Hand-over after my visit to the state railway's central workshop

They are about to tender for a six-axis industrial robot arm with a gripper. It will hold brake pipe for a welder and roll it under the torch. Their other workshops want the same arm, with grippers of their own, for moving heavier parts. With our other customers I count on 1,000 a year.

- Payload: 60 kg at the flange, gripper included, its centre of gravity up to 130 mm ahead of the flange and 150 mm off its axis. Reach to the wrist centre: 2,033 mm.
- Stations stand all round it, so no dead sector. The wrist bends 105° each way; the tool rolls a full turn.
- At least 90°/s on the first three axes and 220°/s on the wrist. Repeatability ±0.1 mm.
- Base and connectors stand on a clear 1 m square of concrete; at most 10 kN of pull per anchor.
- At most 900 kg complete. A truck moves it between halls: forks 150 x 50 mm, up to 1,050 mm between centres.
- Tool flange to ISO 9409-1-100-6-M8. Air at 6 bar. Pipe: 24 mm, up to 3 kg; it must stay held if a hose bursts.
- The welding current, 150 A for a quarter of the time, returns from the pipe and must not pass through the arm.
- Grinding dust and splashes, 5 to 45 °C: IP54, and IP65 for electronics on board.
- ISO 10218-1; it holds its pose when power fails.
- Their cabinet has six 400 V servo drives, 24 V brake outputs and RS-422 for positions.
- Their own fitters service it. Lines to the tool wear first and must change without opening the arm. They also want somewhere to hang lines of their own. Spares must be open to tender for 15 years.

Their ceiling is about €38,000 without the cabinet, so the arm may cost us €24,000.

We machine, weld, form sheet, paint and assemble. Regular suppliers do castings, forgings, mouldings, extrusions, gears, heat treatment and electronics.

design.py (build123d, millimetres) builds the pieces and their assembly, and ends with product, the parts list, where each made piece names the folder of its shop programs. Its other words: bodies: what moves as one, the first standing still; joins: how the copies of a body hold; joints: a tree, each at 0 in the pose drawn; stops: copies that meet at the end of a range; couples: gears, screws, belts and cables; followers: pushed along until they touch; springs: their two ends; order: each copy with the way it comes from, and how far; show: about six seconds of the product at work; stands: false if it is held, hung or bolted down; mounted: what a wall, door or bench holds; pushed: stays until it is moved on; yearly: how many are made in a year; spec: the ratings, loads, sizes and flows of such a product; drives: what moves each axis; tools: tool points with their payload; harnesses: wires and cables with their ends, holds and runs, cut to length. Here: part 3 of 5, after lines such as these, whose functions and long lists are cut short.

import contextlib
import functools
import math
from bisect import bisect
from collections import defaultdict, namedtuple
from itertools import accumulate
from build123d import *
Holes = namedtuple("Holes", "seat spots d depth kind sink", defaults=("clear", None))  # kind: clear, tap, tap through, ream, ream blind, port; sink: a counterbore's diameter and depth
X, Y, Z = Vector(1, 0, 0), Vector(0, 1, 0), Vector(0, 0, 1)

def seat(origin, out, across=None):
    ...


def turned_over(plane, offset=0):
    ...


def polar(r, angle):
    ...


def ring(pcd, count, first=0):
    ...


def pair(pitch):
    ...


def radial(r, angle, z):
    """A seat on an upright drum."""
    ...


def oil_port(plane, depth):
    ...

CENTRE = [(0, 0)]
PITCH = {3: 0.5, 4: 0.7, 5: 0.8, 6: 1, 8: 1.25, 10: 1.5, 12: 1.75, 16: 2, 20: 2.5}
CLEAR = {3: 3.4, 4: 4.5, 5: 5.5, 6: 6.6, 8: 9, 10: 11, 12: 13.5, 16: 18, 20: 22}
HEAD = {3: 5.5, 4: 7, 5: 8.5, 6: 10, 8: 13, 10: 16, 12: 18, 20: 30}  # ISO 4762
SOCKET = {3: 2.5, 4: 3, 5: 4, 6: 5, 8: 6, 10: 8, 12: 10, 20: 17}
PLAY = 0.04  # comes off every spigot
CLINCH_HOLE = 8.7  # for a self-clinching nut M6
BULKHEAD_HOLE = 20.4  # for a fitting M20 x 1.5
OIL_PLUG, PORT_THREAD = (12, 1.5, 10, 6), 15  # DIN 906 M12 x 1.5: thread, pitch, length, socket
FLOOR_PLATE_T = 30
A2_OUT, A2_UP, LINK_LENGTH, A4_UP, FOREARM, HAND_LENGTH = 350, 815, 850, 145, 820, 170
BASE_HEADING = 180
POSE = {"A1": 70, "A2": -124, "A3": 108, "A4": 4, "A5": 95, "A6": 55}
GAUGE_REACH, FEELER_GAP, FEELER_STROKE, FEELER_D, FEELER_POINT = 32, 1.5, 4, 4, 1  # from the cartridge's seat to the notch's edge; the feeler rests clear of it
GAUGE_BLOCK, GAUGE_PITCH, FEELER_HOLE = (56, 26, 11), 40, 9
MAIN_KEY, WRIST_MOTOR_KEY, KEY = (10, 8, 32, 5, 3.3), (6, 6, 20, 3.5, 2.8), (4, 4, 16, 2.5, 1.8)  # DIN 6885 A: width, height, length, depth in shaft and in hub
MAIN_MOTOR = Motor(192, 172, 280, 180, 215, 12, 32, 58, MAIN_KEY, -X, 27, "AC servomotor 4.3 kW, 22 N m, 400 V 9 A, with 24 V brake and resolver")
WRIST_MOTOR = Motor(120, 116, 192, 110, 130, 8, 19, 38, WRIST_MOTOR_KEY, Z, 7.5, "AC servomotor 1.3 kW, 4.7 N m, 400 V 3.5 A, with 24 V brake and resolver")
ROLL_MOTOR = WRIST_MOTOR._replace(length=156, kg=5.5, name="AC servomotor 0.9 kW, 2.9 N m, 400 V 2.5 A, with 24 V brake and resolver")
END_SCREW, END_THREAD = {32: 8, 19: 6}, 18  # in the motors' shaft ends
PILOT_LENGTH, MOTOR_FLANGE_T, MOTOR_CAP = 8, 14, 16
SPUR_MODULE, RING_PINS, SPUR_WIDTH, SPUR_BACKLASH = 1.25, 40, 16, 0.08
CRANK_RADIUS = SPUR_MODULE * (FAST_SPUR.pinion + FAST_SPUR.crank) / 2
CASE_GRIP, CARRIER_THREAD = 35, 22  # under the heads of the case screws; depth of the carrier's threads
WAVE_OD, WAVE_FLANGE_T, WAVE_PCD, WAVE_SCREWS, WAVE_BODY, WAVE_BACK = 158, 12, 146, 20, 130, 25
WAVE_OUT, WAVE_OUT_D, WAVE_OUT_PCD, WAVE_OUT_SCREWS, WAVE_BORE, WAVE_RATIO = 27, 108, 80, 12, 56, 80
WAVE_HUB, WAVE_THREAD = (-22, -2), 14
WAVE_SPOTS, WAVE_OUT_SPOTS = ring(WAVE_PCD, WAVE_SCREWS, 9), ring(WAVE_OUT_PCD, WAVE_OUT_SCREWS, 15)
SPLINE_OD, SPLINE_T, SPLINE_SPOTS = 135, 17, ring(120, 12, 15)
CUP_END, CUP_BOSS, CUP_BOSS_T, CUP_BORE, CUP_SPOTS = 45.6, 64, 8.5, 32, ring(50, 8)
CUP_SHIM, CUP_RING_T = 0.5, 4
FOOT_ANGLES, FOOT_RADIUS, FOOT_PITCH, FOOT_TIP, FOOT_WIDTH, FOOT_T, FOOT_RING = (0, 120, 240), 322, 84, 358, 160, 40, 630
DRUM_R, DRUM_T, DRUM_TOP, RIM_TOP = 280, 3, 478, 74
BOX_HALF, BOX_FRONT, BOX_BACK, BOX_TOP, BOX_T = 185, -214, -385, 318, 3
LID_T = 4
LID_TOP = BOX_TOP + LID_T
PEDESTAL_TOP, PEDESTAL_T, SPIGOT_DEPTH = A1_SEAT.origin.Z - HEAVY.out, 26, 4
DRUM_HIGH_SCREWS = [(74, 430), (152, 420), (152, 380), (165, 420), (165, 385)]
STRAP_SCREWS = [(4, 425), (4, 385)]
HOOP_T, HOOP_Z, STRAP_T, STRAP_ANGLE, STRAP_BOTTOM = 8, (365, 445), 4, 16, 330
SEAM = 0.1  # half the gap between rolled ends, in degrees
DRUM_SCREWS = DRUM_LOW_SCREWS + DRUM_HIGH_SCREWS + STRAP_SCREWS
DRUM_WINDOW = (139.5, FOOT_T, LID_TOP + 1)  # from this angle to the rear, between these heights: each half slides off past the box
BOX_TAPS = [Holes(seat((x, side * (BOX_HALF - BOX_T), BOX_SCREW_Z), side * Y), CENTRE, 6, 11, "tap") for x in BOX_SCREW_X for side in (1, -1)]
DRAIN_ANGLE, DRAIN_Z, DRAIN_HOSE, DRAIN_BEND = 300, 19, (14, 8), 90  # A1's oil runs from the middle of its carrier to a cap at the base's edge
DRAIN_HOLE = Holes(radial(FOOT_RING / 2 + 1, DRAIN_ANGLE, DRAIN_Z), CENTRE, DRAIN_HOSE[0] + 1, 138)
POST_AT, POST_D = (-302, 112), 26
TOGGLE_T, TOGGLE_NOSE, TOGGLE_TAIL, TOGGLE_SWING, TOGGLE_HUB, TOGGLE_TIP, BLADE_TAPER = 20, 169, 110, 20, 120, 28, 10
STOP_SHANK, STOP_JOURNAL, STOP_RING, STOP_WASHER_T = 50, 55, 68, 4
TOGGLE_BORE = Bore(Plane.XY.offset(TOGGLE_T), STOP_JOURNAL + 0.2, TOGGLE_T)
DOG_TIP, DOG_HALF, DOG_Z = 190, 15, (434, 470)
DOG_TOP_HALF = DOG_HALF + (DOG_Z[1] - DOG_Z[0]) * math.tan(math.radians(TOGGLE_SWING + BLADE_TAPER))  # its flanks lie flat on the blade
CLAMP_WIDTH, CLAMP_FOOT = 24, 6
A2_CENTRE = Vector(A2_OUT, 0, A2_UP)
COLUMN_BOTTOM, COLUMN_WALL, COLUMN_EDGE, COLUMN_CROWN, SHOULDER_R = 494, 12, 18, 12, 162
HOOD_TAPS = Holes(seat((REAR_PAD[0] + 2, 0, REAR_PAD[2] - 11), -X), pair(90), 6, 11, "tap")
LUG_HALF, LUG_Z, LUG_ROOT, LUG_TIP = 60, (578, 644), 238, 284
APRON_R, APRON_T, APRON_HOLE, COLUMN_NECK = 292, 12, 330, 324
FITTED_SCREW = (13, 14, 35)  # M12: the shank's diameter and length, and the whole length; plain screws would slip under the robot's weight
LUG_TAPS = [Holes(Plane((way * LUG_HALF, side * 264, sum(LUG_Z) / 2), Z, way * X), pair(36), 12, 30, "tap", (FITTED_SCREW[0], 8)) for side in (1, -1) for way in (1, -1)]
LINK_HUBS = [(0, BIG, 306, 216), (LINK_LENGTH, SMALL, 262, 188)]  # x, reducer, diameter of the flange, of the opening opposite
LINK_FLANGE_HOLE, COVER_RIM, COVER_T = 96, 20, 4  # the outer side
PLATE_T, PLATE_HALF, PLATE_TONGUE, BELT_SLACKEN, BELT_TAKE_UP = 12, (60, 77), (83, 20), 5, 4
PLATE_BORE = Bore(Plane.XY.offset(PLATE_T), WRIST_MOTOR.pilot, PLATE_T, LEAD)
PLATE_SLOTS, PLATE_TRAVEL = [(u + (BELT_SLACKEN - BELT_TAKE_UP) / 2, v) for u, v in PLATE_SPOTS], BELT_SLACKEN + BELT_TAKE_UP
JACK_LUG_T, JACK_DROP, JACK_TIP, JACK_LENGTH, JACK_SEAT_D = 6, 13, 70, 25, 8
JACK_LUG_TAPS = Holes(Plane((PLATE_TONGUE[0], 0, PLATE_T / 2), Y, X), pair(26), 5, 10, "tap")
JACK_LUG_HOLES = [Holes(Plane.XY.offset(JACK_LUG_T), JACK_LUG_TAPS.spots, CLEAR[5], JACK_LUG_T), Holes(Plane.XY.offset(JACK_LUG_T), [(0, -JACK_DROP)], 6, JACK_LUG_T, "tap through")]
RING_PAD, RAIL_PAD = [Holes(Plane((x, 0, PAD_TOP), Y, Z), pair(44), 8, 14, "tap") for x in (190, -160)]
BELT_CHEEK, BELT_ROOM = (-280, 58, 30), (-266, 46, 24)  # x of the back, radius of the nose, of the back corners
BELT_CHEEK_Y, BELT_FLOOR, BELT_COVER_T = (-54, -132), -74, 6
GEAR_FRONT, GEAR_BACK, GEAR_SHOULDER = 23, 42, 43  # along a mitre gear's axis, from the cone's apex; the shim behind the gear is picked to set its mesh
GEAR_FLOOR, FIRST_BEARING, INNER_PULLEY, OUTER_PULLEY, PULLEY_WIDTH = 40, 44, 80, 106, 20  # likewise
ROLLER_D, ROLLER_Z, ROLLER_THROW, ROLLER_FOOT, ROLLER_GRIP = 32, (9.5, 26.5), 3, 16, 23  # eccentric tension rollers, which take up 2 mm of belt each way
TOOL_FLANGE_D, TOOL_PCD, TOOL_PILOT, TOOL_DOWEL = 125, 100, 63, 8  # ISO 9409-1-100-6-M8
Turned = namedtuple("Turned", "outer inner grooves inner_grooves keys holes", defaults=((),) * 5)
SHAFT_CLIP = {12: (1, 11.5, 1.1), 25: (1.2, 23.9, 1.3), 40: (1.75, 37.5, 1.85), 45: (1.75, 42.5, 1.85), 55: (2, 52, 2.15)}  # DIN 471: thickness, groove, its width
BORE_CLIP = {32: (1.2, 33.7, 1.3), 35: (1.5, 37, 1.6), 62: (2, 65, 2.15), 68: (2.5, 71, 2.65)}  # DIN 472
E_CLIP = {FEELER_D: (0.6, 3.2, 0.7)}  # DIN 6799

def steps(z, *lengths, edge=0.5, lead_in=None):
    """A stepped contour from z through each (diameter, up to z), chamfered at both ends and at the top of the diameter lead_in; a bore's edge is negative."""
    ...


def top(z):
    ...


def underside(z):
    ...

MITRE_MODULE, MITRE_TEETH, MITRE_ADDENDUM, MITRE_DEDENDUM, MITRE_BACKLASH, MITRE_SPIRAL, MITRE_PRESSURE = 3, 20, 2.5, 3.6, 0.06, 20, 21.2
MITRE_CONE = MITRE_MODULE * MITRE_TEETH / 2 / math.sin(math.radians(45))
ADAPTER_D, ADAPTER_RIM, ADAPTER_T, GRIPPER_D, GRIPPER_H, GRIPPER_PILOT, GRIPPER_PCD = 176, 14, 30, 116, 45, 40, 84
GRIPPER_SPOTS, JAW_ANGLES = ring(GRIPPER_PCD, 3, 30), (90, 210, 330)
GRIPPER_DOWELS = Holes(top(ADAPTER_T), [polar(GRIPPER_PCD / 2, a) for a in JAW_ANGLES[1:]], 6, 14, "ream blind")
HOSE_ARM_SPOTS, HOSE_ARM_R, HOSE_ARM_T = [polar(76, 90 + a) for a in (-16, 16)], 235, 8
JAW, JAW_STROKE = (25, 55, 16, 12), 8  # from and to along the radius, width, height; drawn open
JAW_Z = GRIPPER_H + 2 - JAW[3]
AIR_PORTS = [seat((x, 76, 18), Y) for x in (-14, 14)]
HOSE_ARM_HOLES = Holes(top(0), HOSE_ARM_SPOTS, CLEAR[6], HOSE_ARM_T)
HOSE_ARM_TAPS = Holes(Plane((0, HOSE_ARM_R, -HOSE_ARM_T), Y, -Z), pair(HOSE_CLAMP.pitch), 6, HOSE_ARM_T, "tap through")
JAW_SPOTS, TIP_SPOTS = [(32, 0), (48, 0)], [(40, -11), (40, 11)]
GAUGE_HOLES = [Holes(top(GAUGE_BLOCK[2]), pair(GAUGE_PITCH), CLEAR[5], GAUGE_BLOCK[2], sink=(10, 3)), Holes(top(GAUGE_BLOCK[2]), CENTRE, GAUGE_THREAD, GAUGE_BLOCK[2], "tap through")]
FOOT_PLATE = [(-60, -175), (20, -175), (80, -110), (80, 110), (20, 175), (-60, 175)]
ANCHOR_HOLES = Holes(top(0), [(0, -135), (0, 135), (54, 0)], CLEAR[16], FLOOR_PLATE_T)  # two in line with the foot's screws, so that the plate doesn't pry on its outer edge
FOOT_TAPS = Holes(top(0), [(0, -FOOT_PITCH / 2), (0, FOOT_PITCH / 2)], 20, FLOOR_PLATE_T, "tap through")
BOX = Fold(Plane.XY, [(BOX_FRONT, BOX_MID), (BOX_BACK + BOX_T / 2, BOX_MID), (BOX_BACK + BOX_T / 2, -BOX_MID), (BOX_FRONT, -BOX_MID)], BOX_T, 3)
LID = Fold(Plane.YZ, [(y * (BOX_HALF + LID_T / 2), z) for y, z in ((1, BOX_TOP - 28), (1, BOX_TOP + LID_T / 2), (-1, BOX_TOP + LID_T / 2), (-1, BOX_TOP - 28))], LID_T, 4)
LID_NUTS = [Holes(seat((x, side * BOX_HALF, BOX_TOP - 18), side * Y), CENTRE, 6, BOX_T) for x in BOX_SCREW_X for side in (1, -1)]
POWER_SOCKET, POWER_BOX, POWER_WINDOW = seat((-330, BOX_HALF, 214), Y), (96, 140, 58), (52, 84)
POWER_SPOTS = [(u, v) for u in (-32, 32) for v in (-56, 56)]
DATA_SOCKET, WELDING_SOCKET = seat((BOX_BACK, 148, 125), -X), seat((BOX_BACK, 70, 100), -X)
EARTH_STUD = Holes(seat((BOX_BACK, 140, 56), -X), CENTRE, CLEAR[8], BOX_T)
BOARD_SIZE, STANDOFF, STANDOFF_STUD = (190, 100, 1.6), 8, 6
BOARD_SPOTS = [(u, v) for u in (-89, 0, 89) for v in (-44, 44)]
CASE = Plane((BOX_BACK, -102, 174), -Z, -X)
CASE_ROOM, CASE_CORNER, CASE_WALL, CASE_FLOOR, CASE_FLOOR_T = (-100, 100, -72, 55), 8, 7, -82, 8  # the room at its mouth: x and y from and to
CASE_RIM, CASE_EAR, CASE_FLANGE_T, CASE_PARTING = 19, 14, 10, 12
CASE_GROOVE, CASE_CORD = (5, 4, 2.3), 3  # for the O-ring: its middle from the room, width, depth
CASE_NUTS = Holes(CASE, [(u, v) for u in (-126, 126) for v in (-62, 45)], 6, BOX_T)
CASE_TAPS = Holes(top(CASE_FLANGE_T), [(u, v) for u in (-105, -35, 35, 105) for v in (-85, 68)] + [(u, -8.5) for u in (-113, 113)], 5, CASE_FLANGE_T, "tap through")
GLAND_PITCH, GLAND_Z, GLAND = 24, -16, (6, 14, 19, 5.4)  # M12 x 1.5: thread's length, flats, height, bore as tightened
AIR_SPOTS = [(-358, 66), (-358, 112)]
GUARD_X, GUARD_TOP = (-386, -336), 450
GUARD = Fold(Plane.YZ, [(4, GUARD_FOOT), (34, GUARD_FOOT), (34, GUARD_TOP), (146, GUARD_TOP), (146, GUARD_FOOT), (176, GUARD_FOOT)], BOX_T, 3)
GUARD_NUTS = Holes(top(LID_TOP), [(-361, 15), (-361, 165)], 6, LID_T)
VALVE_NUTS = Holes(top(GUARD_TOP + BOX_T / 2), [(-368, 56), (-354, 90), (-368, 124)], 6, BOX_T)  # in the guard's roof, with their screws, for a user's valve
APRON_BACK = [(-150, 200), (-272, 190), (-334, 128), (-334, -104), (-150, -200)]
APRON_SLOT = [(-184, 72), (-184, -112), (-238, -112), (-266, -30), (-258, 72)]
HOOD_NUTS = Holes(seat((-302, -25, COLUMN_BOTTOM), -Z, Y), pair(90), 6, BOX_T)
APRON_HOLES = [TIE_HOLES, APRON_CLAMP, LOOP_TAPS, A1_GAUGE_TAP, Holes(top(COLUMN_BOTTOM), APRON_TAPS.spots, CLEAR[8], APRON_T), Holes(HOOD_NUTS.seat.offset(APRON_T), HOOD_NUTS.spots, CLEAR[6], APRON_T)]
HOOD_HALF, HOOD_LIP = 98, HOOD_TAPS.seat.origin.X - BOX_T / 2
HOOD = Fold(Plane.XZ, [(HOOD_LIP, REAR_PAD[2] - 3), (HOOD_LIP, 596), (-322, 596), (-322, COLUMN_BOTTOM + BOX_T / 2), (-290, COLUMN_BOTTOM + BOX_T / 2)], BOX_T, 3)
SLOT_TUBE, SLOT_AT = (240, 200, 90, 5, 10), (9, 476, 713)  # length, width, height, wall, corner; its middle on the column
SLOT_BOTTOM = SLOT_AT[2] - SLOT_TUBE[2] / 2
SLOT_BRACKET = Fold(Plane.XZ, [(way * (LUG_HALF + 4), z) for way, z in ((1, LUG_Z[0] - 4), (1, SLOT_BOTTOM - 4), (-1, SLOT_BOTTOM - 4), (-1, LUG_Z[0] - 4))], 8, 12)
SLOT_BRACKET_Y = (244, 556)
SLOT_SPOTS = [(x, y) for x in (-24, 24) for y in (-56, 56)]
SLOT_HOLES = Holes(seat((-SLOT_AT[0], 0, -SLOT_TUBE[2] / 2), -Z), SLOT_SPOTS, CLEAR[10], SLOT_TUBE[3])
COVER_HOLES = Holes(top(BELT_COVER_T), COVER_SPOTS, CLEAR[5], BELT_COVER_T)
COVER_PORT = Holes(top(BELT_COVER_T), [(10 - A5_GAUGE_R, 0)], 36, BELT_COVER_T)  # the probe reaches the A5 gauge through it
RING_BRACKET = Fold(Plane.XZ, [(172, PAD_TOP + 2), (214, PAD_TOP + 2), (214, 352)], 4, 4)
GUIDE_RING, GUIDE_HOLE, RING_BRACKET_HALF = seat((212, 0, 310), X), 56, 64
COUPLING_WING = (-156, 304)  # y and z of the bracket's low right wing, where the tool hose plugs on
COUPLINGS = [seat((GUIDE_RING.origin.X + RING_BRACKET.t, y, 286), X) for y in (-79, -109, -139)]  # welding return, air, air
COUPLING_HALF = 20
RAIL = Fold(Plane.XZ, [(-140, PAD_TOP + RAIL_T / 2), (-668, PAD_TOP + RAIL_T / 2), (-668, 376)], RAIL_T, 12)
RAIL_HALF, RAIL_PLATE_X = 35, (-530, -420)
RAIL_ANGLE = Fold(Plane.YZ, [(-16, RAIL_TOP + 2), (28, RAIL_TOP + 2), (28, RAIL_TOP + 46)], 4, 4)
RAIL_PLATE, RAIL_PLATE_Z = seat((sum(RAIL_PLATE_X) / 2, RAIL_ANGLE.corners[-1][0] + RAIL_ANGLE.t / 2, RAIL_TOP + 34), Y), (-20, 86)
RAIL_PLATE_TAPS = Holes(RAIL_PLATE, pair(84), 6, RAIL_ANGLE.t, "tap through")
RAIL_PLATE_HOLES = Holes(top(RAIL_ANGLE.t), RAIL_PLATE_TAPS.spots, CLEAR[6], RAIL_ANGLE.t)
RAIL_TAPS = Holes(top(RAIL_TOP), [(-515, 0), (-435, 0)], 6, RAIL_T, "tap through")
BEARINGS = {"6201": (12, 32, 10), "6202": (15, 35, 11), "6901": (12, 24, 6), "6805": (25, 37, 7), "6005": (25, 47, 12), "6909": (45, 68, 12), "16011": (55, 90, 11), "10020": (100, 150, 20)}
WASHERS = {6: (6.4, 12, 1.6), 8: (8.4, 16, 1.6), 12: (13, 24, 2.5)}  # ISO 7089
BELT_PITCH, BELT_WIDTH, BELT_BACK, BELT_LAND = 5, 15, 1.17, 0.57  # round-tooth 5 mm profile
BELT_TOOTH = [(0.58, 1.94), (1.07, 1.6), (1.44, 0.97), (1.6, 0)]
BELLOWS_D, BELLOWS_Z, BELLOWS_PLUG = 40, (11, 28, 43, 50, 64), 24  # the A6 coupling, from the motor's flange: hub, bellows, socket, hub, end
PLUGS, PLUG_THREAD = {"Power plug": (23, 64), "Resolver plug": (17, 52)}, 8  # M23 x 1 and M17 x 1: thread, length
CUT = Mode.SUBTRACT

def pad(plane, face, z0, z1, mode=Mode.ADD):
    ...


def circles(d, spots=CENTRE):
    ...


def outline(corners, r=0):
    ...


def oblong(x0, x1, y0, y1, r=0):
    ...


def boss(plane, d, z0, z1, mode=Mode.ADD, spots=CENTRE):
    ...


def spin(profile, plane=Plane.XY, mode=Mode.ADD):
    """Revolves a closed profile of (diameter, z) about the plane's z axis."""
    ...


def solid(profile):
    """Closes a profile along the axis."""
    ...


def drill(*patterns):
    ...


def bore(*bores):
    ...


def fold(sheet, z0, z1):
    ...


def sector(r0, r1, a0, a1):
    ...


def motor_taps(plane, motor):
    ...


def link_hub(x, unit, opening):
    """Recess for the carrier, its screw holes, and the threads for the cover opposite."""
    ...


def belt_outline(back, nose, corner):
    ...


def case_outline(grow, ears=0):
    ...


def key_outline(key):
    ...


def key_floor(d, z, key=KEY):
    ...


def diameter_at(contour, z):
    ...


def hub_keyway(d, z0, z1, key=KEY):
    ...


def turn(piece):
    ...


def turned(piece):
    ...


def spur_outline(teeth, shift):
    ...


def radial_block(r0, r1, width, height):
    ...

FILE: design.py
def make_gauge_block():
    length, width, height = GAUGE_BLOCK
    with BuildPart() as block:
        radial_block(-length / 2, length / 2, width, height)
        drill(*GAUGE_HOLES)
    return block.part


# ---- Plate and sheet
def over(holes, t):
    """The clearance holes of a sheet, t thick, that is screwed to these threads."""
    return Holes(holes.seat.offset(t), holes.spots, CLEAR[holes.d], t + 0.5)


def nut_holes(holes):
    """The holes that take these threads' clinch nuts."""
    return holes._replace(d=CLINCH_HOLE)


def hoop_taps(places):
    return [Holes(radial(DRUM_R - DRUM_T, side * a, z), CENTRE, 6, HOOP_T + 0.5, "tap through") for side in (1, -1) for a, z in places]


def make_foot_plate():
    with BuildPart() as plate:
        pad(Plane.XY, outline(FOOT_PLATE, 12), -FLOOR_PLATE_T, 0)
        drill(ANCHOR_HOLES, FOOT_TAPS)
    return plate.part


def drum_half(side):
    angle, z0, z1 = DRUM_WINDOW
    with BuildPart() as drum:
        pad(Plane.XY, sector(DRUM_R - DRUM_T, DRUM_R, side * SEAM, side * (180 - SEAM)), FOOT_T, DRUM_TOP)
        pad(Plane.XY, sector(DRUM_R - 9, DRUM_R + 9, side * angle, side * 181), z0, z1, CUT)
        drill(*[Holes(radial(DRUM_R, side * a, z), CENTRE, CLEAR[6], DRUM_T + 1) for a, z in DRUM_SCREWS])
    return drum.part


def make_left_drum():
    return drum_half(1)


def make_right_drum():
    return drum_half(-1)


def make_drum_hoop():
    with BuildPart() as hoop:
        pad(Plane.XY, sector(DRUM_R - DRUM_T - HOOP_T, DRUM_R - DRUM_T, SEAM - 180, 180 - SEAM), *HOOP_Z)
        drill(*hoop_taps(DRUM_HIGH_SCREWS + STRAP_SCREWS))
    return hoop.part


def make_drum_strap():
    with BuildPart() as strap:
        pad(Plane.XY, sector(DRUM_R, DRUM_R + STRAP_T, -STRAP_ANGLE, STRAP_ANGLE), STRAP_BOTTOM, DRUM_TOP)
        drill(*[over(h, DRUM_T + STRAP_T) for h in hoop_taps(STRAP_SCREWS)])
    return strap.part


def make_connector_box():
    with BuildPart() as box:
        fold(BOX, 4, BOX_TOP)
        pad(Plane.XZ, oblong(-302, 0, 0, FOOT_T + 4), -200, 200, CUT)  # clears the base's foot
        for side in (1, -1):  # and the lid's bends
            pad(Plane.XY, oblong(-400, 0, side * 166, side * 200), BOX_TOP - LID.r - 1, BOX_TOP, CUT)
        pad(POWER_SOCKET, oblong(-POWER_WINDOW[0] / 2, POWER_WINDOW[0] / 2, -POWER_WINDOW[1] / 2, POWER_WINDOW[1] / 2, 3), -BOX_T, 0, CUT)
        pad(CASE, case_outline(CASE_WALL + 1.5), -BOX_T, 0, CUT)
        drill(*[over(h, BOX_T) for h in BOX_TAPS], *map(nut_holes, [*LID_NUTS, CASE_NUTS]), Holes(POWER_SOCKET, POWER_SPOTS, CLEAR[5], BOX_T),
              Holes(DATA_SOCKET, CENTRE, BULKHEAD_HOLE, BOX_T), Holes(WELDING_SOCKET, CENTRE, BULKHEAD_HOLE, BOX_T), EARTH_STUD)
    return box.part


def make_case_cover():
    with BuildPart() as cover:
        pad(Plane.XY, case_outline(CASE_RIM), 0, BOX_T)
        drill(Holes(top(BOX_T), CASE_TAPS.spots, CLEAR[5], BOX_T))
    return cover.part


def make_box_lid():
    with BuildPart() as lid:
        fold(LID, BOX_BACK - 3, BOX_FRONT - 10)
        boss(Plane.XY, 2 * DRUM_R + 2, 0, DRUM_TOP, CUT)
        pad(Plane((*POST_AT, LID_TOP)), oblong(0, DRUM_R, -POST_D / 2 - 1, POST_D / 2 + 1), -LID_T, 0, CUT)  # open toward the drum, so that the lid comes off past the post
        drill(*[over(h, LID_T) for h in LID_NUTS], nut_holes(GUARD_NUTS), Holes(GUARD_NUTS.seat, [POST_AT], POST_D + 2, LID_T), Holes(GUARD_NUTS.seat, AIR_SPOTS, BULKHEAD_HOLE, LID_T))
    return lid.part


def make_fitting_guard():
    with BuildPart() as guard:
        fold(GUARD, *GUARD_X)
        drill(over(GUARD_NUTS, BOX_T), nut_holes(VALVE_NUTS))
    return guard.part


def make_apron():
    with BuildPart() as apron:  # a plate of its own under the column
        with BuildSketch(top(COLUMN_BOTTOM)):
            Circle(APRON_R)
            add(outline(APRON_BACK, 14))
            Circle(APRON_HOLE / 2, mode=CUT)
            add(outline(APRON_SLOT, 16), mode=CUT)
            add(oblong(0, DOG_TIP + 3, -DOG_TOP_HALF - 3, DOG_TOP_HALF + 3, 4), mode=CUT)  # passes the dog
        extrude(amount=-APRON_T)
        drill(*APRON_HOLES)
    return apron.part


def make_cable_hood():
    with BuildPart() as hood:
        fold(HOOD, -HOOD_HALF, HOOD_HALF)
        drill(nut_holes(HOOD_NUTS), over(HOOD_TAPS, BOX_T))
    return hood.part


def make_fork_slot():
    length, width, height, wall, corner = SLOT_TUBE
    with BuildPart() as slot:
        with BuildSketch(Plane.YZ):
            RectangleRounded(width, height, corner)
            RectangleRounded(width - 2 * wall, height - 2 * wall, corner - wall, mode=CUT)
        extrude(amount=length / 2, both=True)
        drill(SLOT_HOLES)
    return slot.part


def make_slot_bracket():
    y0, y1 = SLOT_BRACKET_Y
    with BuildPart() as bracket:
        fold(SLOT_BRACKET, -y1, -y0)
        pad(Plane.YZ, outline([(330, LUG_Z[0] - 4), (y1, LUG_Z[0] - 4), (y1, SLOT_BOTTOM - 44), (372, SLOT_BOTTOM - 44)]), -100, 100, CUT)  # the legs stay deep enough for the brake's die
        drill(*[over(h, SLOT_BRACKET.t)._replace(d=FITTED_SCREW[0], kind="ream") for h in LUG_TAPS[:2]], Holes(seat((0, SLOT_AT[1], SLOT_BOTTOM), Z), SLOT_SPOTS, CLEAR[10], SLOT_BRACKET.t))
    return bracket.part


def hub_cover(hub):
    with BuildPart() as cover:
        boss(Plane.XY, hub[3] + 2 * COVER_RIM + 2, 0, COVER_T)
        drill(Holes(top(COVER_T), link_hub(hub[0], hub[1], hub[3])[2].spots, CLEAR[6], COVER_T))
    return cover.part


def make_shoulder_cover():
    return hub_cover(LINK_HUBS[0])


def make_elbow_cover():
    return hub_cover(LINK_HUBS[1])


def make_belt_cover():
    with BuildPart() as cover:
        pad(Plane.XY, belt_outline(*BELT_CHEEK), 0, BELT_COVER_T)
        drill(COVER_HOLES, COVER_PORT)
    return cover.part


def make_stop_toggle():
    def tail(swing):
        return CenterArc((0, 0), TOGGLE_TAIL, -90 - swing, 2 * swing)

    rim, window = tail(TOGGLE_SWING), tail(TOGGLE_SWING - math.degrees(1 / TOGGLE_TAIL))
    nose, hub = Vector(0, TOGGLE_NOSE) + polar(TOGGLE_TIP / 2, BLADE_TAPER), Vector(polar(TOGGLE_HUB / 2, TOGGLE_SWING))
    with BuildPart() as toggle:
        with BuildSketch() as sketch:
            Circle(TOGGLE_HUB / 2)
            for flank in ([nose, nose + polar(TOGGLE_NOSE, BLADE_TAPER - 90)], [hub, hub + polar(TOGGLE_TAIL, TOGGLE_SWING - 90)]):
                add(outline([(side * p.X, p.Y) for side in (-1, 1) for p in flank[::-side]]))
            fillet(sketch.vertices().group_by(Axis.Y)[-2], 25)  # the blade's root
            with Locations((0, TOGGLE_NOSE)):
                Circle(TOGGLE_TIP / 2)
            SlotArc(rim, TOGGLE_HUB)
            SlotArc(window, STOP_RING + 2, mode=CUT)
        extrude(amount=TOGGLE_T)
        bore(TOGGLE_BORE)
    return toggle.part


def make_stop_washer():
    return make_washer(CLEAR[12], STOP_RING + 16, STOP_WASHER_T)


def make_motor_plate():
    (u, v), (tongue, half) = PLATE_HALF, PLATE_TONGUE
    with BuildPart() as plate:
        with BuildSketch():
            add(outline([(x, side * y) for side in (-1, 1) for x, y in ((-u, v), (u, v), (u, half), (tongue, half))[::-side]], 3))
            with Locations(PLATE_SLOTS):
                SlotCenterToCenter(PLATE_TRAVEL, CLEAR[6], mode=CUT)
        extrude(amount=PLATE_T)
        bore(PLATE_BORE)
        drill(plate_taps(), JACK_LUG_TAPS)
    return plate.part


def plate_taps():
    return motor_taps(top(PLATE_T), WRIST_MOTOR)._replace(depth=PLATE_T, kind="tap through")


def make_jack_lug():
    with BuildPart() as lug:
        pad(Plane.XY, oblong(-PLATE_TONGUE[1], PLATE_TONGUE[1], -JACK_DROP - 7, PLATE_T / 2, 3), 0, JACK_LUG_T)
        drill(*JACK_LUG_HOLES)
    return lug.part


def make_ring_bracket():
    with BuildPart() as bracket:
        fold(RING_BRACKET, -RING_BRACKET_HALF, -COUPLING_WING[0])
        pad(Plane.YZ, oblong(-200, -RING_BRACKET_HALF, COUPLING_WING[1], 400, 4), 0, 300, CUT)
        boss(GUIDE_RING, GUIDE_HOLE, -1, 5, CUT)
        drill(over(RING_PAD, RING_BRACKET.t), *[Holes(plane, CENTRE, BULKHEAD_HOLE, RING_BRACKET.t) for plane in COUPLINGS])
    return bracket.part


def make_hose_rail():
    with BuildPart() as rail:
        fold(RAIL, -RAIL_HALF, RAIL_HALF)
        drill(over(RAIL_PAD, RAIL.t), RAIL_TAPS)
    return rail.part


def make_rail_angle():
    with BuildPart() as angle:
        fold(RAIL_ANGLE, *RAIL_PLATE_X)
        drill(over(RAIL_TAPS, RAIL_ANGLE.t), RAIL_PLATE_TAPS)
    return angle.part


def make_rail_plate():
    half = (RAIL_PLATE_X[1] - RAIL_PLATE_X[0]) / 2
    with BuildPart() as plate:
        pad(Plane.XY, oblong(-half, half, -RAIL_PLATE_Z[1], -RAIL_PLATE_Z[0], 3), 0, RAIL_ANGLE.t)
        drill(RAIL_PLATE_HOLES)
    return plate.part


def make_hose_arm():
    with BuildPart() as arm:
        with BuildSketch():
            Circle(ADAPTER_D / 2 + 2)
            add(outline([(-34, 70), (34, 70), (16, HOSE_ARM_R + 42), (-16, HOSE_ARM_R + 42)], 8))
            Circle(TOOL_FLANGE_D / 2 + 1, mode=CUT)
        extrude(amount=-HOSE_ARM_T)
        drill(HOSE_ARM_HOLES, HOSE_ARM_TAPS)
    return arm.part


def make_resolver_board():
    length, width, t = BOARD_SIZE
    with BuildPart() as board:
        pad(Plane.XY, oblong(-length / 2, length / 2, -width / 2, width / 2), 0, t)
        drill(Holes(top(t), BOARD_SPOTS, 3.2, t))
    return board.part


# ---- Bought units
def octagon(width, corner):
    half = width / 2
    return outline([tuple(Vector(half, way * (half - corner)).rotate(Axis.Z, a))[:2] for a in (0, 90, 180, 270) for way in (-1, 1)], 5)


def motor_stations(motor):
    """z of the resolver, the brake, the back bearing and the stator, each as from and to."""
    back = MOTOR_CAP + 5 - motor.length
    brake = back + 14 + motor.length // 8
    return (back, back + 12), (back + 14, brake), (brake + 2, brake + 12), (brake + 16, -18)


def motor_sockets(motor):
    """The mouths of the power and the resolver socket."""
    y, z = motor.body / 2 + 19, MOTOR_CAP - motor.length
    if motor.plugs == Z:
        return seat((-20, y, z + 40), Z), seat((22, y, z + 40), Z)
    return [seat(Vector(0, y, z + up) + motor.plugs * out, motor.plugs) for out, up in ((-10, 88), (30, 48))]


def make_motor_housing(motor):
    back = MOTOR_CAP - motor.length
    resolver, brake, bearing, stator = motor_stations(motor)
    with BuildPart() as housing:
        pad(Plane.XY, octagon(motor.body, motor.body * 0.12), back + 30, -MOTOR_FLANGE_T)
        for a in range(45, 360, 90):  # flutes for the flange screws
            pad(Plane.XY.rotated((0, 0, a)), oblong(motor.pcd / 2 - motor.screw, motor.pcd, -1.3 * motor.screw, 1.3 * motor.screw, motor.screw), back, -MOTOR_FLANGE_T, CUT)
        pad(Plane.XY, octagon(motor.flange, motor.flange * 0.08), -MOTOR_FLANGE_T, 0)
        loft([top(z) * octagon(motor.body * share, motor.body * share * 0.26) for z, share in ((back, 0.8), (back + 6, 0.88), (back + 30, 0.94))], ruled=True)
        spin(solid([(34, -motor.length), (40, 3 - motor.length), (42, back)]))
        heads, spots = seat((0, 0, back + 10), -Z), ring(motor.body * 0.86, 4, 45)  # the end cap's screws
        boss(heads, motor.screw + 8, 0, 10, CUT, spots)
        pad(heads, circles(motor.screw, spots) - [Pos(*spot) * hexagon(motor.screw / 2) for spot in spots], 0, 5)
        pad(top(-round(motor.length * 0.4)), circles(2 * motor.body) - octagon(motor.body - 2, motor.body * 0.12), 0, 1.5, CUT)  # seam of the stator's jacket
        boss(Plane.XY, motor.pilot - 3 * PLAY, 0, PILOT_LENGTH)
        if motor.pilot == MAIN_MOTOR.pilot:
            seal_groove(motor.pilot, 4)
        for mouth, (thread, _) in zip(motor_sockets(motor), PLUGS.values()):
            boss(mouth, 26, -32, 0)
            boss(mouth, thread, 0, PLUG_THREAD)
            boss(seat(mouth.origin - mouth.z_dir * 18, Y), 22, -32, 0)
        boss(Plane.XY, CLEAR[motor.screw], -MOTOR_FLANGE_T, 0, CUT, ring(motor.pcd, 4, 45))
        race, room = motor.shaft + 30, motor.body * 0.8
        spin(solid([(52, resolver[0]), (52, brake[0]), (room - 10, brake[0]), (room - 10, bearing[0]), (race, bearing[0]), (race, bearing[1]), (room, bearing[1]), (room, -12),
                    (race, -12), (race, -2), (motor.shaft + 6.1, -2), (motor.shaft + 6.1, PILOT_LENGTH)]), mode=CUT)
    return housing.part


def sleeve(d0, d1, z0, z1, mode=Mode.ADD):
    spin([(d0, z0), (d1, z0), (d1, z1), (d0, z1)], mode=mode)


def seal_groove(d, z):
    sleeve(d - 4.8, d + 2, z - 2, z + 2, CUT)


def make_motor_stator(motor):
    z0, z1 = motor_stations(motor)[3]
    with BuildPart() as stator:
        sleeve(motor.body * 0.46 + 1.6, motor.body * 0.8, z0 + 10, z1 - 10)
        sleeve(motor.body * 0.52, motor.body * 0.74, z0, z1)  # winding heads
    return stator.part


def motor_key(motor):
    return key_floor(motor.shaft, (10 + motor.shaft_length) / 2, motor.key)

def make_motor_rotor(motor):
    resolver, _, _, (z0, z1) = motor_stations(motor)
    with BuildPart() as rotor:
        spin(solid(steps(resolver[0] + 1, (motor.shaft + 6, z0 + 10), (motor.body * 0.46, z1 - 10), (motor.shaft + 6, 10), (motor.shaft, motor.shaft_length))))
        pad(motor_key(motor), key_outline(motor.key), 0, motor.key[1], CUT)
        boss(top(motor.shaft_length), END_SCREW[motor.shaft], -END_THREAD, 0, CUT)
    return rotor.part


def make_motor_bearing(motor):
    with BuildPart() as bearing:
        sleeve(motor.shaft + 6.04, motor.shaft + 30, 0, 10)
    return bearing.part


def make_motor_brake(motor):
    z0, z1 = motor_stations(motor)[1]
    with BuildPart() as brake:
        sleeve(motor.shaft + 7, motor.body * 0.8 - 10, z0, z1)
        sleeve(motor.body * 0.6, motor.body, z1 - 7, z1 - 3, CUT)  # between armature and end plate
    return brake.part


def make_motor_resolver(motor):
    with BuildPart() as resolver:
        sleeve(motor.shaft + 7, 52, *motor_stations(motor)[0])
    return resolver.part


def cycloid_stations(unit):
    """z where the hold flange ends, where the two discs meet, and where the output flange begins."""
    low, high = 24 - unit.back, unit.out - 28
    return low, (low + high) / 2, high


def make_cycloid_case(unit):
    low, _, high = cycloid_stations(unit)
    race = unit.out_d + 24
    with BuildPart() as case:
        spin([(unit.spigot - 2, -unit.back), (unit.spigot - PLAY, 1 - unit.back), (unit.spigot - PLAY, 0), (unit.od - 3, 0), (unit.od, 1.5), (unit.od, CASE_GRIP + 6), (unit.pcd + 10, CASE_GRIP + 8),
              (unit.pcd + 10, unit.case - 1.5), (unit.pcd + 7, unit.case), (race, unit.case), (race, high), (race - 10, high), (race - 10, low), (race, low), (race, low - 13), (186, low - 13), (186, -unit.back)])
        boss(Plane.XY, 10, low, high, spots=ring(race - 10, RING_PINS))
        seal_groove(unit.spigot, -10)
        drill(Holes(top(unit.case), ring(unit.pcd, unit.screws), CLEAR[12], unit.case, sink=(19, unit.case - CASE_GRIP)))
    return case.part


def make_cycloid_carrier(unit):
    low, _, high = cycloid_stations(unit)
    with BuildPart() as carrier:
        spin(solid(steps(high, (unit.out_d - PLAY, unit.out))))
        spin([(30, -unit.back), (184, -unit.back), (184, low - 12.5), (unit.out_d - PLAY, low - 12.5), (unit.out_d - PLAY, low), (30, low)])
        boss(Plane.XY, 40, low, high, spots=ring(132, 3, 60))
        boss(Plane.XY, 30.06, -unit.back, high + 12, CUT, ring(2 * CRANK_RADIUS, 3))
        boss(top(unit.out), 12, -CARRIER_THREAD, 0, CUT, ring(unit.out_pcd, unit.out_screws, 180 / unit.out_screws))
        drill(oil_port(top(unit.out), unit.out - high))
    return carrier.part


def make_cycloid_disc(unit):
    low, middle, _ = cycloid_stations(unit)
    with BuildPart() as disc:  # drawn to the mid-height of its 39 lobes
        sleeve(30, unit.out_d + 3.9, 0.3, middle - low - 0.3)
        boss(Plane.XY, 46, 0, middle - low, CUT, ring(132, 3, 60))
        boss(Plane.XY, 39.2, 0, middle - low, CUT, ring(2 * CRANK_RADIUS, 3))
    return disc.part


def make_cycloid_crank(unit):
    low, middle, high = cycloid_stations(unit)
    with BuildPart() as crank:
        pad(Plane.XY, spur_outline(unit.spur.crank, -unit.spur.shift), -unit.back - 1.5 - SPUR_WIDTH, -unit.back - 1.5)
        boss(Plane.XY, 30, -unit.back - 1.5, high + 11)
        boss(Plane.XY, 36, low + 0.1, middle, spots=[(1.5, 0)])
        boss(Plane.XY, 36, middle, high - 0.1, spots=[(-1.5, 0)])
    return crank.part


def make_cycloid_bearing(unit):
    with BuildPart() as bearing:
        sleeve(unit.out_d, unit.out_d + 24, 0, 13)
    return bearing.part


def make_cycloid_seal(unit):
    d = unit.out_d
    with BuildPart() as seal:
        spin([(d + 24, 0), (d + 24, 8), (d + 5, 8), (d, 2), (d + 4, 0.5), (d + 9, 5.5), (d + 19, 5.5), (d + 19, 0)])
    return seal.part


def make_wave_housing():
    with BuildPart() as housing:  # circular spline, and the outer ring of the crossed roller bearing
        spin([(60, -WAVE_BACK), (WAVE_BODY - 1, -WAVE_BACK), (WAVE_BODY - PLAY, 0.5 - WAVE_BACK), (WAVE_BODY - PLAY, 0), (WAVE_OD, 0), (WAVE_OD, WAVE_FLANGE_T + 5), (WAVE_OD - 14, WAVE_OUT - 3),
              (WAVE_OUT_D, WAVE_OUT - 3), (WAVE_OUT_D, 20), (WAVE_OUT_D + 8, 16), (WAVE_OUT_D, 12), (WAVE_OUT_D, 2), (102, 2), (102, -13), (60, -13)])
        seal_groove(WAVE_BODY, -10)
        drill(Holes(top(WAVE_OUT), WAVE_SPOTS, CLEAR[6], WAVE_OUT, sink=(13, WAVE_OUT - WAVE_FLANGE_T)))
    return housing.part


def make_wave_output():
    d = WAVE_OUT_D - 0.1
    with BuildPart() as output:  # flexspline, and the bearing's inner ring
        spin([(WAVE_BORE, WAVE_OUT), (d, WAVE_OUT), (d, 20), (d + 8, 16), (d, 12), (d, 8), (101.8, 8), (101.8, -12), (100, -12), (100, 6), (WAVE_BORE, 6)])
        boss(top(WAVE_OUT), 6, -WAVE_THREAD, 0, CUT, WAVE_OUT_SPOTS)
    return output.part


def make_wave_generator(d):
    z0, z1 = WAVE_HUB
    with BuildPart() as generator:
        spin([(d, z0), (59.9, z0), (59.9, -12.9), (66, -12.9), (66, -11), (99.9, -11), (99.9, z1), (d, z1)])
        hub_keyway(d, z0, z1)
    return generator.part


def make_circular_spline():
    return turned(Turned(steps(0, (SPLINE_OD - PLAY, SPLINE_T)), steps(0, (102, SPLINE_T), edge=-0.5), holes=[Holes(top(SPLINE_T), SPLINE_SPOTS, CLEAR[6], SPLINE_T)]))


def make_flexspline_cup():
    back, diaphragm = CUP_END - CUP_BOSS_T, (CUP_END - 1.5, CUP_END - 0.6)
    with BuildPart() as cup:
        spin([(CUP_BORE, CUP_END), (CUP_BOSS, CUP_END), (CUP_BOSS, diaphragm[1]), (101.8, diaphragm[1]), (101.8, 1), (100, 1), (100, diaphragm[0]), (CUP_BOSS, diaphragm[0]), (CUP_BOSS, back), (CUP_BORE, back)])
        drill(Holes(top(CUP_END), CUP_SPOTS, CLEAR[6], CUP_BOSS_T))
    return cup.part


def make_friction_shim():
    with BuildPart() as shim:
        sleeve(CUP_BORE + 0.2, CUP_BOSS, 0, CUP_SHIM)
        drill(Holes(top(CUP_SHIM), CUP_SPOTS, CLEAR[6], CUP_SHIM))
    return shim.part


def on_cone(height, share=1):
    """(diameter, z) at that height over the pitch cone, on the back cone scaled toward the apex by share."""
    return share * (MITRE_CONE + height) * math.sqrt(2), share * (MITRE_CONE - height) / math.sqrt(2)


def mitre_gap():
    """A tooth gap at the heel, between two spherical involutes."""
    pitch = math.pi / 4
    base = math.asin(math.sin(pitch) * math.cos(math.radians(MITRE_PRESSURE)))

    def unrolled(cone):
        return math.acos(math.cos(cone) / math.cos(base)) / math.sin(base) - math.acos(math.tan(base) / math.tan(cone))

    def at(cone, turn):
        ray = Vector(math.sin(cone) * math.cos(turn), math.sin(cone) * math.sin(turn), math.cos(cone))
        return ray * (MITRE_CONE * math.sqrt(2) / (ray.X + ray.Z))

    half = (math.pi + MITRE_BACKLASH / MITRE_MODULE) / (2 * MITRE_TEETH) - unrolled(pitch)
    cones = [pitch + share * MITRE_ADDENDUM / MITRE_CONE for share in (-1.05, -0.8, -0.4, 0, 0.6, 1.25)]
    left, right = [[at(cone, way * (half + unrolled(cone))) for cone in cones] for way in (1, -1)]
    floor = Edge.make_three_point_arc(left[0], at(pitch - MITRE_DEDENDUM / MITRE_CONE, 0), right[0])
    return Wire([Edge.make_spline(left[::-1]), floor, Edge.make_spline(right), Edge.make_line(right[-1], left[-1])])


def make_mitre_gear(d, hand):
    toe, heel, hub = on_cone(MITRE_ADDENDUM, GEAR_FRONT / on_cone(MITRE_ADDENDUM)[1]), on_cone(-MITRE_DEDENDUM - 2), d + 13
    twist = {"right": 1, "left": -1}[hand] * math.degrees(math.tan(math.radians(MITRE_SPIRAL)) * math.sqrt(2))
    gap = Solid.make_loft([scale(mitre_gap(), share, about=(0, 0, 0)).wire().rotate(Axis.Z, twist * math.log(share)) for share in (0.66, 0.76, 0.86, 0.96, 1.06)])
    with BuildPart() as gear:
        turn(Turned([toe, on_cone(MITRE_ADDENDUM), heel, (hub, heel[1]), (hub, GEAR_BACK - 0.5), (hub - 1, GEAR_BACK)], steps(GEAR_FRONT, (d, GEAR_BACK), edge=-0.3)))
        with PolarLocations(0, MITRE_TEETH, 180 / MITRE_TEETH):
            add(gap, mode=CUT)
        hub_keyway(d, GEAR_FRONT, GEAR_BACK)
    return gear.part


def make_shaft_seal(d, od, width):
    """Its lip looks to +z."""
    wall = (od - d) / 5
    return make_round((d + wall, 0), (od + 0.2, 0), (od + 0.2, width), (od - wall, width), (od - wall, width / 3), (d + 2 * wall, width / 3), (d + 2 * wall, width - 0.5), (d + wall / 2, width - 0.5), (d, width * 0.65))


def make_drain_hose():
    thread, _, length, _ = OIL_PLUG
    start, end = underside(PEDESTAL_TOP), DRAIN_HOLE.seat
    wall = circles(DRAIN_HOSE[0]) - circles(DRAIN_HOSE[1])
    with BuildPart() as hose:
        pad(Plane.XY, wall, DRAIN_Z + DRAIN_BEND, PEDESTAL_TOP)
        revolve(top(DRAIN_Z + DRAIN_BEND) * wall, Axis(end.z_dir * DRAIN_BEND + (DRAIN_Z + DRAIN_BEND) * Z, end.y_dir), 90)
        pad(radial(0, DRAIN_ANGLE, DRAIN_Z), wall, DRAIN_BEND, end.origin.dot(end.z_dir))
        pad(start, hexagon(19) - circles(DRAIN_HOSE[1]), 0, length)
        for plane in (turned_over(start), end):
            pad(plane, circles(thread) - circles(DRAIN_HOSE[1]), 0, length)
    return hose.part


def make_drain_cap():
    thread, _, length, _ = OIL_PLUG
    with BuildPart() as cap:
        pad(Plane.XY, hexagon(19), 0, length + 4)
        boss(Plane.XY, thread, 0, length, CUT)
    return cap.part


def make_e_clip():
    t, groove, _ = E_CLIP[FEELER_D]
    with BuildPart() as clip:
        pad(Plane.XY, circles(7) - circles(groove) - oblong(-4, 0, -1.4, 1.4), 0, t)
    return clip.part


def make_bearing_ring(size, inner):
    d, od, width = BEARINGS[size]
    ball, middle, land = (od - d) * 0.14, (od + d) / 2, (od - d) * 0.2
    race, way = (d, -1) if inner else (od, 1)
    side = [(race, 0), (middle + way * land, 0), (middle + way * land, 0.6), (middle + way * 0.02, 0.6), (middle + way * 0.02, width / 2 - ball / 2)]
    with BuildPart() as bearing:
        spin([*side, (middle + way * 0.02 + ball, width / 2), *[(d, width - z) for d, z in side[::-1]]])
    return bearing.part


def make_needle_bearing():
    with BuildPart() as cup:
        sleeve(12.03, 16, 0, 10)
    return cup.part


def make_circlip(d, in_bore=False):
    t, groove, _ = (BORE_CLIP if in_bore else SHAFT_CLIP)[d]
    width = (1 + d / 14) * (-1 if in_bore else 1)
    with BuildPart() as clip:
        pad(Plane.XY, sector(groove / 2, groove / 2 + width, -166, 166), 0, t)
    return clip.part


def make_key(key):
    with BuildPart() as part:
        pad(Plane.XY, key_outline(key), 0, key[1])
    return part.part


def pitch_radius(teeth):
    return teeth * BELT_PITCH / (2 * math.pi)


def make_pulley(teeth, d, hub=0, key=KEY, flanges=(0, PULLEY_WIDTH - 1.5), hub_wall=3):
    r = pitch_radius(teeth) - BELT_LAND
    groove = outline([(0.3, 1.65), (-1.1, 1.5), (-1.8, 1.1), (-2.16, 0.5), (-2.16, -0.5), (-1.8, -1.1), (-1.1, -1.5), (0.3, -1.65)])
    with BuildPart() as pulley:
        boss(Plane.XY, 2 * r, 0, PULLEY_WIDTH)
        for z in flanges:
            boss(Plane.XY, 2 * r + 4.5, z, z + 1.5)
        if hub:
            boss(Plane.XY, d + 2 * hub_wall, PULLEY_WIDTH, PULLEY_WIDTH + hub)
        boss(Plane.XY, d, 0, PULLEY_WIDTH + hub, CUT)
        hub_keyway(d, 0, PULLEY_WIDTH + hub, key)
        rim = 1.5 if flanges else 0
        with BuildSketch(top(rim)), PolarLocations(r, teeth):
            add(groove)
        extrude(amount=PULLEY_WIDTH - 2 * rim, mode=CUT)
    return pulley.part


def clamp_hub(d, z0, z1, key):
    """A slit hub with the screw that draws it shut."""
    screw = Plane((-14.5, 0, (z0 + z1) / 2), X, Y)
    sleeve(d, BELLOWS_D, z0, z1)
    pad(Plane.XY, oblong(-BELLOWS_D, 0, -0.5, 0.5), z0, z1, CUT)
    boss(screw, 8, 4, BELLOWS_D, CUT)
    add(screw.offset(4) * make_cap_screw(4, 12))
    hub_keyway(d, z0, z1, key)


def make_coupling_bellows():
    start, folds, socket, end, _ = BELLOWS_Z
    with BuildPart() as half:
        clamp_hub(ROLL_MOTOR.shaft, start, folds, ROLL_MOTOR.key)
        crests = [(38 if k % 2 else 29, folds + (socket - folds) * k / 8) for k in range(9)]
        spin([*crests, *[(d - 2, z) for d, z in crests[::-1]]])
        pad(Plane.XY, circles(BELLOWS_D) - hexagon(BELLOWS_PLUG), socket, end)  # the bellows press its tapered splines home; they are drawn as a hexagon
    return half.part


def make_coupling_plug():
    *_, socket, start, end = BELLOWS_Z
    with BuildPart() as half:
        clamp_hub(12, start, end, KEY)
        pad(Plane.XY, hexagon(BELLOWS_PLUG) - circles(12), socket, start)
        hub_keyway(12, socket, start)
    return half.part


def belt_line(teeth, span, roller=None, out=0):
    """The pitch line, or one that far outside it: clockwise round two like pulleys, at span along x and at the origin, and under a roller on the belt's back."""
    r = pitch_radius(teeth) + out
    wheels = [(X * span, r), (Vector(), r), *([(Vector(roller), out - BELT_BACK - ROLLER_D / 2)] if roller else [])]
    runs = []
    for (a, ra), (b, rb) in zip(wheels, [*wheels[1:], wheels[0]]):
        side = (b - a).normalized().rotate(Axis.Z, math.degrees(math.acos((ra - rb) / (b - a).length)))
        runs.append(Edge.make_line(a + side * ra, b + side * rb))
    return Wire([edge for p, q in zip(runs, [*runs[1:], runs[0]]) for edge in (p, Edge.make_tangent_arc(p @ 1, p % 1, q @ 0))])


def make_belt(teeth, span, roller=None, turn=0):
    """Its pulleys have a groove at the angle turn."""
    line = belt_line(teeth, span, roller)
    count = round(line.length / BELT_PITCH)
    first = span - math.radians(90 + turn) * pitch_radius(teeth)
    flanks = [((k / count + (first + way * u) / line.length) % 1, BELT_LAND + depth) for k in range(count) for way in (-1, 1) for u, depth in BELT_TOOTH[::way]]
    with BuildPart() as belt:
        extrude(Face(belt_line(teeth, span, roller, BELT_BACK)), amount=BELT_WIDTH / 2, both=True)
        pad(Plane.XY, Face(Wire.make_polygon([line @ s + (line % s).cross(Z) * depth for s, depth in flanks])), -BELT_WIDTH, BELT_WIDTH, CUT)
    return belt.part


def roller_race(d):
    middle = sum(ROLLER_Z) / 2
    return [(d, ROLLER_Z[0]), (d, middle - 2), (d + 3, middle), (d, middle + 2), (d, ROLLER_Z[1])]


def make_roller_hub():
    with BuildPart() as hub:
        boss(Plane.XY, ROLLER_FOOT, 0, ROLLER_Z[0])
        spin(solid(roller_race(25)), seat((ROLLER_THROW, 0, 0), Z))
        pad(Plane.XY, hexagon(15), ROLLER_Z[1], ROLLER_Z[1] + 4)  # for the spanner that sets it
        drill(Holes(top(ROLLER_Z[1] + 4), CENTRE, 6.2, ROLLER_Z[1] + 4, sink=(11, ROLLER_Z[1] + 4 - ROLLER_GRIP)))
    return hub.part


def make_roller_ring():
    return make_round(*roller_race(25 + PLAY), *[(ROLLER_D, z) for z in ROLLER_Z[::-1]])


def hexagon(flats):
    return outline(ring(flats / math.cos(math.radians(30)), 6))


def make_cap_screw(d, length):
    with BuildPart() as screw:
        spin(solid([(d * 0.9, -length), (d, d * 0.05 - length), (d, 0), (HEAD[d], 0), (HEAD[d], d * 0.9), (HEAD[d] - d * 0.2, d)]))
        pad(Plane.XY, hexagon(SOCKET[d]), d * 0.45, d, CUT)
    return screw.part


def make_nut(d, flats, height):
    with BuildPart() as nut:
        pad(Plane.XY, hexagon(flats), 0, height)
        boss(Plane.XY, d, 0, height, CUT)
    return nut.part


def make_round(*profile):
    """A plain round part, from its closed profile."""
    with BuildPart() as part:
        spin(profile)
    return part.part


def make_washer(d, od, t):
    return make_round((d, 0), (od, 0), (od, t), (d, t))


def make_bush(hole, d, z0, z1, squeeze=1):
    """A rubber bush, larger than its cast hole."""
    return make_round(*steps(z0, (hole + squeeze, z1), edge=1), *steps(z0, (d, z1), edge=-2)[::-1])


def make_oil_plug():
    d, _, length, socket = OIL_PLUG
    with BuildPart() as plug:  # its taper of 1 in 16 is left off
        spin(solid(steps(-length, (d, 0), edge=0.9)))
        pad(Plane.XY, hexagon(socket), -length / 2, 0, CUT)
    return plug.part


def make_o_ring(d):
    with BuildPart() as seal:
        Torus(d / 2 + 1.5, 1.5)
    return seal.part


def make_case_seal():
    middle, _, depth = CASE_GROOVE
    way = (top(-depth / 2) * case_outline(middle)).wire()
    with BuildPart() as seal:  # the cover squeezes its cord by 23%
        with BuildSketch(Plane(way @ 0, Z, way % 0)) as cord:
            Circle(CASE_CORD / 2)
        sweep(cord.sketch, way)
    return seal.part


def make_cable_gland():
    thread, flats, height, d = GLAND
    with BuildPart() as gland:
        spin(solid([(OIL_PLUG[0], -thread), (OIL_PLUG[0], height - 2), (d + 3, height)]))
        for z0, z1 in ((0, 3), (8, height - 4)):  # body and cap nut
            pad(Plane.XY, hexagon(flats), z0, z1)
        boss(Plane.XY, d, -thread, height, CUT)
        boss(Plane.XY, 8, -thread, 8, CUT)
    return gland.part


def make_standoff():
    with BuildPart() as standoff:
        pad(Plane.XY, hexagon(5.5), 0, STANDOFF)
        boss(Plane.XY, 3, -STANDOFF_STUD, 0)
        boss(top(STANDOFF), 3, -STANDOFF_STUD, 0, CUT)
    return standoff.part


def make_anchor():
    with BuildPart() as anchor:
        boss(Plane.XY, 16, -FLOOR_PLATE_T, 30)
        boss(Plane.XY, 30, 0, 3)
        pad(Plane.XY, hexagon(24), 3, 17)
    return anchor.part


def make_fitted_screw():
    d, shank, length = FITTED_SCREW
    with BuildPart() as screw:
        boss(Plane.XY, 12, -length, -shank)
        boss(Plane.XY, d, -shank, 0)
        pad(Plane.XY, hexagon(19), 0, 8)
    return screw.part


def make_clamp(clamp):
    with BuildPart() as part:
        pad(Plane.XY, oblong(-clamp.pitch / 2 - 8, clamp.pitch / 2 + 8, -CLAMP_WIDTH / 2, CLAMP_WIDTH / 2, 5), 0, CLAMP_FOOT)
        with BuildSketch(Plane.XZ):
            Rectangle(clamp.bore + 8, clamp.height, align=(Align.CENTER, Align.MIN))
            with Locations((0, clamp.height)):
                Circle(clamp.bore / 2 + 4)
                Circle(clamp.bore / 2, mode=CUT)
        extrude(amount=CLAMP_WIDTH / 2, both=True)
        boss(Plane.XY, CLEAR[6], 0, CLAMP_FOOT, CUT, pair(clamp.pitch))
    return part.part


def make_power_socket():
    length, width, height = POWER_BOX
    with BuildPart() as socket:
        pad(Plane.XY, oblong(-length / 2, length / 2, -width / 2, width / 2, 5), 0, height)
        fillet(socket.edges().group_by(Axis.Z)[-1], 3)
        pad(Plane.YZ, oblong(-62, 62, 6, height - 6, 5), -length / 2 - 26, -length / 2)
        pad(Plane.XY, oblong(-23, 23, -38, 38, 2), 0, 14, CUT)
        boss(Plane.XY, 5, 0, 12, CUT, POWER_SPOTS)
    return socket.part


def make_power_hood():
    face, height = -POWER_BOX[0] / 2 - 26, POWER_BOX[2]
    with BuildPart() as hood:
        pad(Plane.XY, outline([(face, -60), (face, 60), (face - 84, 60), (face - 84, -38), (face - 56, -60)], 4), 8, height - 8)
        for z in (2, height - 8):  # locking levers
            pad(Plane.XY, oblong(face - 30, face - 2, -66, 34, 10), z, z + 6)
        spin(solid(steps(60, (40, 78), (34, 104))), seat((face - 54, 0, height / 2), Y))  # cable gland
    return hood.part


def make_plug(thread, length):
    with BuildPart() as plug:
        spin(solid(steps(0, (thread + 4, 17), (thread + 1.5, length - 11), (thread - 1.5, length))))
        boss(Plane.XY, thread, 0, PLUG_THREAD + 2, CUT)
    return plug.part


def make_air_elbow():
    with BuildPart() as elbow:
        spin(solid(steps(-22, (13, -14), (20, 0), (27, 8), (18, 84))))
        spin(solid(steps(0, (16, 44), (22, 76))), seat((0, 0, 72), -X))
        boss(Plane.XY, 4, -22, 74, CUT)
        boss(seat((0, 0, 72), -X), 6, -3, 76, CUT)
    return elbow.part


def make_coupling(passage=0):
    with BuildPart() as coupling:
        spin(solid(steps(-COUPLING_HALF, (17, -14), (20, 0), (26, 6), (20, COUPLING_HALF))))
        if passage:
            boss(Plane.XY, passage, -COUPLING_HALF, COUPLING_HALF, CUT)
    return coupling.part


def make_gripper_body():
    r0, r1, width, height = JAW
    with BuildPart() as gripper:
        spin(solid(steps(-3, (GRIPPER_PILOT - PLAY, 0), (GRIPPER_D, GRIPPER_H), edge=1)))
        for a in JAW_ANGLES:  # T-slots
            slot = Plane.XY.rotated((0, 0, a))
            pad(slot, oblong(r0 - JAW_STROKE, r1, -width / 2 - 0.03, width / 2 + 0.03), JAW_Z - 0.03, GRIPPER_H, CUT)
            pad(slot, oblong(r0 - JAW_STROKE, r1, -width / 2 - 3.03, width / 2 + 3.03), JAW_Z - 0.03, JAW_Z + 4.03, CUT)
        for port in AIR_PORTS:
            boss(port, 12, -24, 0)
            pad(port, hexagon(17), -24, -6)  # check valve
        drill(Holes(top(GRIPPER_H), GRIPPER_SPOTS, CLEAR[6], GRIPPER_H, sink=(11, 15)))
        boss(Plane.XY, GRIPPER_DOWELS.d, 0, 9, CUT, GRIPPER_DOWELS.spots)
    return gripper.part


def make_gripper_jaw():
    r0, r1, width, height = JAW
    with BuildPart() as jaw:
        pad(Plane.XY, oblong(r0, r1, -width / 2, width / 2), 0, height)
        pad(Plane.XY, oblong(r0, r1, -width / 2 - 3, width / 2 + 3), 0, 4)
        boss(top(height), 5, -10, 0, CUT, JAW_SPOTS)
    return jaw.part


# ---- Where the links stand
BASE = Pos(0, 0, FLOOR_PLATE_T) * Rot(0, 0, BASE_HEADING)
COLUMN = BASE * Rot(0, 0, POSE["A1"])
LINK = COLUMN * Pos(A2_CENTRE) * Rot(0, POSE["A2"], 0)
ARM = LINK * Pos(LINK_LENGTH, 0, 0) * Rot(0, POSE["A3"], 0)
FORK = ARM * Pos(FOREARM, 0, A4_UP) * Rot(POSE["A4"], 0, 0)
HAND = FORK * Rot(0, POSE["A5"], 0)
TOOL = HAND * Rot(POSE["A6"], 0, 0) * seat((HAND_LENGTH, 0, 0), X).location
OVER = Rot(180, 0, 0)
HALF_TOOTH = 180 / MITRE_TEETH

ORANGE, BLACK, STEEL = "#ee6a1a paint", "#1c1c1e paint", "bright steel"
# All screws are of grade 10.9 and go in with thread-locker.
PAINTED_SCREWS = [(5, 20), (6, 25), (6, 50), (12, 55)]  # painted over with the finished arm
PIECES, PLACES, AT, BODIES = {}, defaultdict(list), {}, defaultdict(list)
JOINS, JOINTS, STOPS, COUPLES, DRIVES, SPRINGS, STEPS = [], [], [], [], [], [], [[]]


def made(material, finish, *names):
    PIECES.update({name: {"folder": name.lower().replace(" ", "_"), "material": material, "finish": finish} for name in names})


def bought(name, sold_as, material="steel", finish=STEEL, **more):
    PIECES[name] = {"bought": sold_as, "material": material, "finish": finish, **more}
    return name


def threads(d, z0, z1, spots=CENTRE, male=False, pitch=None):
    return [{"male": male, "d": d, "pitch": pitch or PITCH[d], "from": [x, y, z0], "to": [x, y, z1]} for x, y in spots]


def point(frame, *p):
    return [round(v, 3) for v in (frame * Pos(*p)).position]


def heading(frame, way):
    return [round(v, 6) for v in (frame * Pos(way)).position - frame.position]


def up(z):
    return Pos(0, 0, z)


def place(piece, body, at):
    PLACES[piece].append(at)
    name = f"{piece}-{len(PLACES[piece])}"
    AT[name] = at
    BODIES[body].append(name)
    return name


def put(names, frame=None, *moves):
    """A step of assembly; moves lead from the place outward, in that frame."""
    step = {"put": names}
    if len(moves) == 1:
        step |= {"from": heading(frame, moves[0].normalized()), "travel": round(moves[0].length)}
    elif moves:
        step["path"] = [heading(frame, move) for move in moves]
    STEPS[-1].append(step)


def fit(piece, body, at, *moves, join=None):
    name = place(piece, body, at)
    put([name], at, *moves)
    if join:
        JOINS.append([name, *join])
    return name


@contextlib.contextmanager
def aside(group, frame=None, *moves):
    """What is fitted within is built on the bench, and then goes in as one."""
    STEPS.append([])
    yield
    built = STEPS.pop()
    STEPS[-1].append({"group": group, "steps": built})
    put(["@" + group], frame, *moves)


def screws(d, length, body, at, spots=CENTRE, *further):
    piece = f"Screw M{d}x{length}"
    PIECES[piece] = {"bought": f"ISO4762 M{d}x{length}", "finish": ORANGE if (d, length) in PAINTED_SCREWS else "zinc steel"}
    names = [place(piece, body, at * Pos(*spot)) for spot in spots]
    put(names, at, (length + 1) * Z, *further)
    return names


def screw_down(holes, grip, length, body, frame):
    return screws(holes.d, length, body, frame * holes.seat.location * up(grip), holes.spots)


def screws_on_washers(d, length, body, at, spots):
    """Hardened washers keep the heads from sinking into slots and cast aluminium."""
    PIECES[f"Washer M{d}"] = {"bought": f"ISO7089 M{d}", "finish": "zinc steel"}
    put([place(f"Washer M{d}", body, at * Pos(*spot)) for spot in spots], at, 10 * Z)
    screws(d, length, body, at * up(WASHERS[d][2]), spots)


def clinch_nuts(holes, on, body, frame):
    PIECES["Clinch nut"] = {"bought": "CLINCH M6"}
    for spot in holes.spots:
        fit("Clinch nut", body, frame * holes.seat.location * Pos(*spot, -holes.depth) * OVER, 6 * Z, join=(on, "press"))


def oil_plugs(ports, body, frame):
    d, pitch, length, socket = OIL_PLUG
    bought("Oil plug", f"taper screw plug DIN906 M{d}x{pitch}, steel, hexagon socket {socket}", finish=ORANGE, threads=threads(d, 0, -length, male=True, pitch=pitch))
    for port in ports:
        fit("Oil plug", body, frame * port.seat.location * up(-1), (length + 2) * Z)


def key(body, at, size, *further):
    sizes = "x".join(map(str, size[:3]))
    return fit(bought(f"Key {sizes}", f"parallel key DIN6885 A {sizes.replace('x', ' x ')}, steel C45", "steel C45"), body, at, (size[3] + 1) * Z, *further)


def shaft_key(shaft, which, body, at, *further):
    z = shaft.keys[which]
    return key(body, at * key_floor(diameter_at(shaft.outer, z), z).location, KEY, *further)


def circlip(d, on, body, at, travel=8, in_bore=False, *further):
    """It bears on z = 0 of at, and comes from +z."""
    t, groove, width = (BORE_CLIP if in_bore else SHAFT_CLIP)[d]
    kind, norm = ("Bore", 472) if in_bore else ("Shaft", 471)
    piece = bought(f"{kind} circlip {d}", f"{kind.lower()} circlip DIN {norm} {d} x {t}, groove {groove} x {width}", "spring steel", "blackened steel", flexible=True)
    return fit(piece, body, at, travel * Z, *further, join=(on, "snap"))
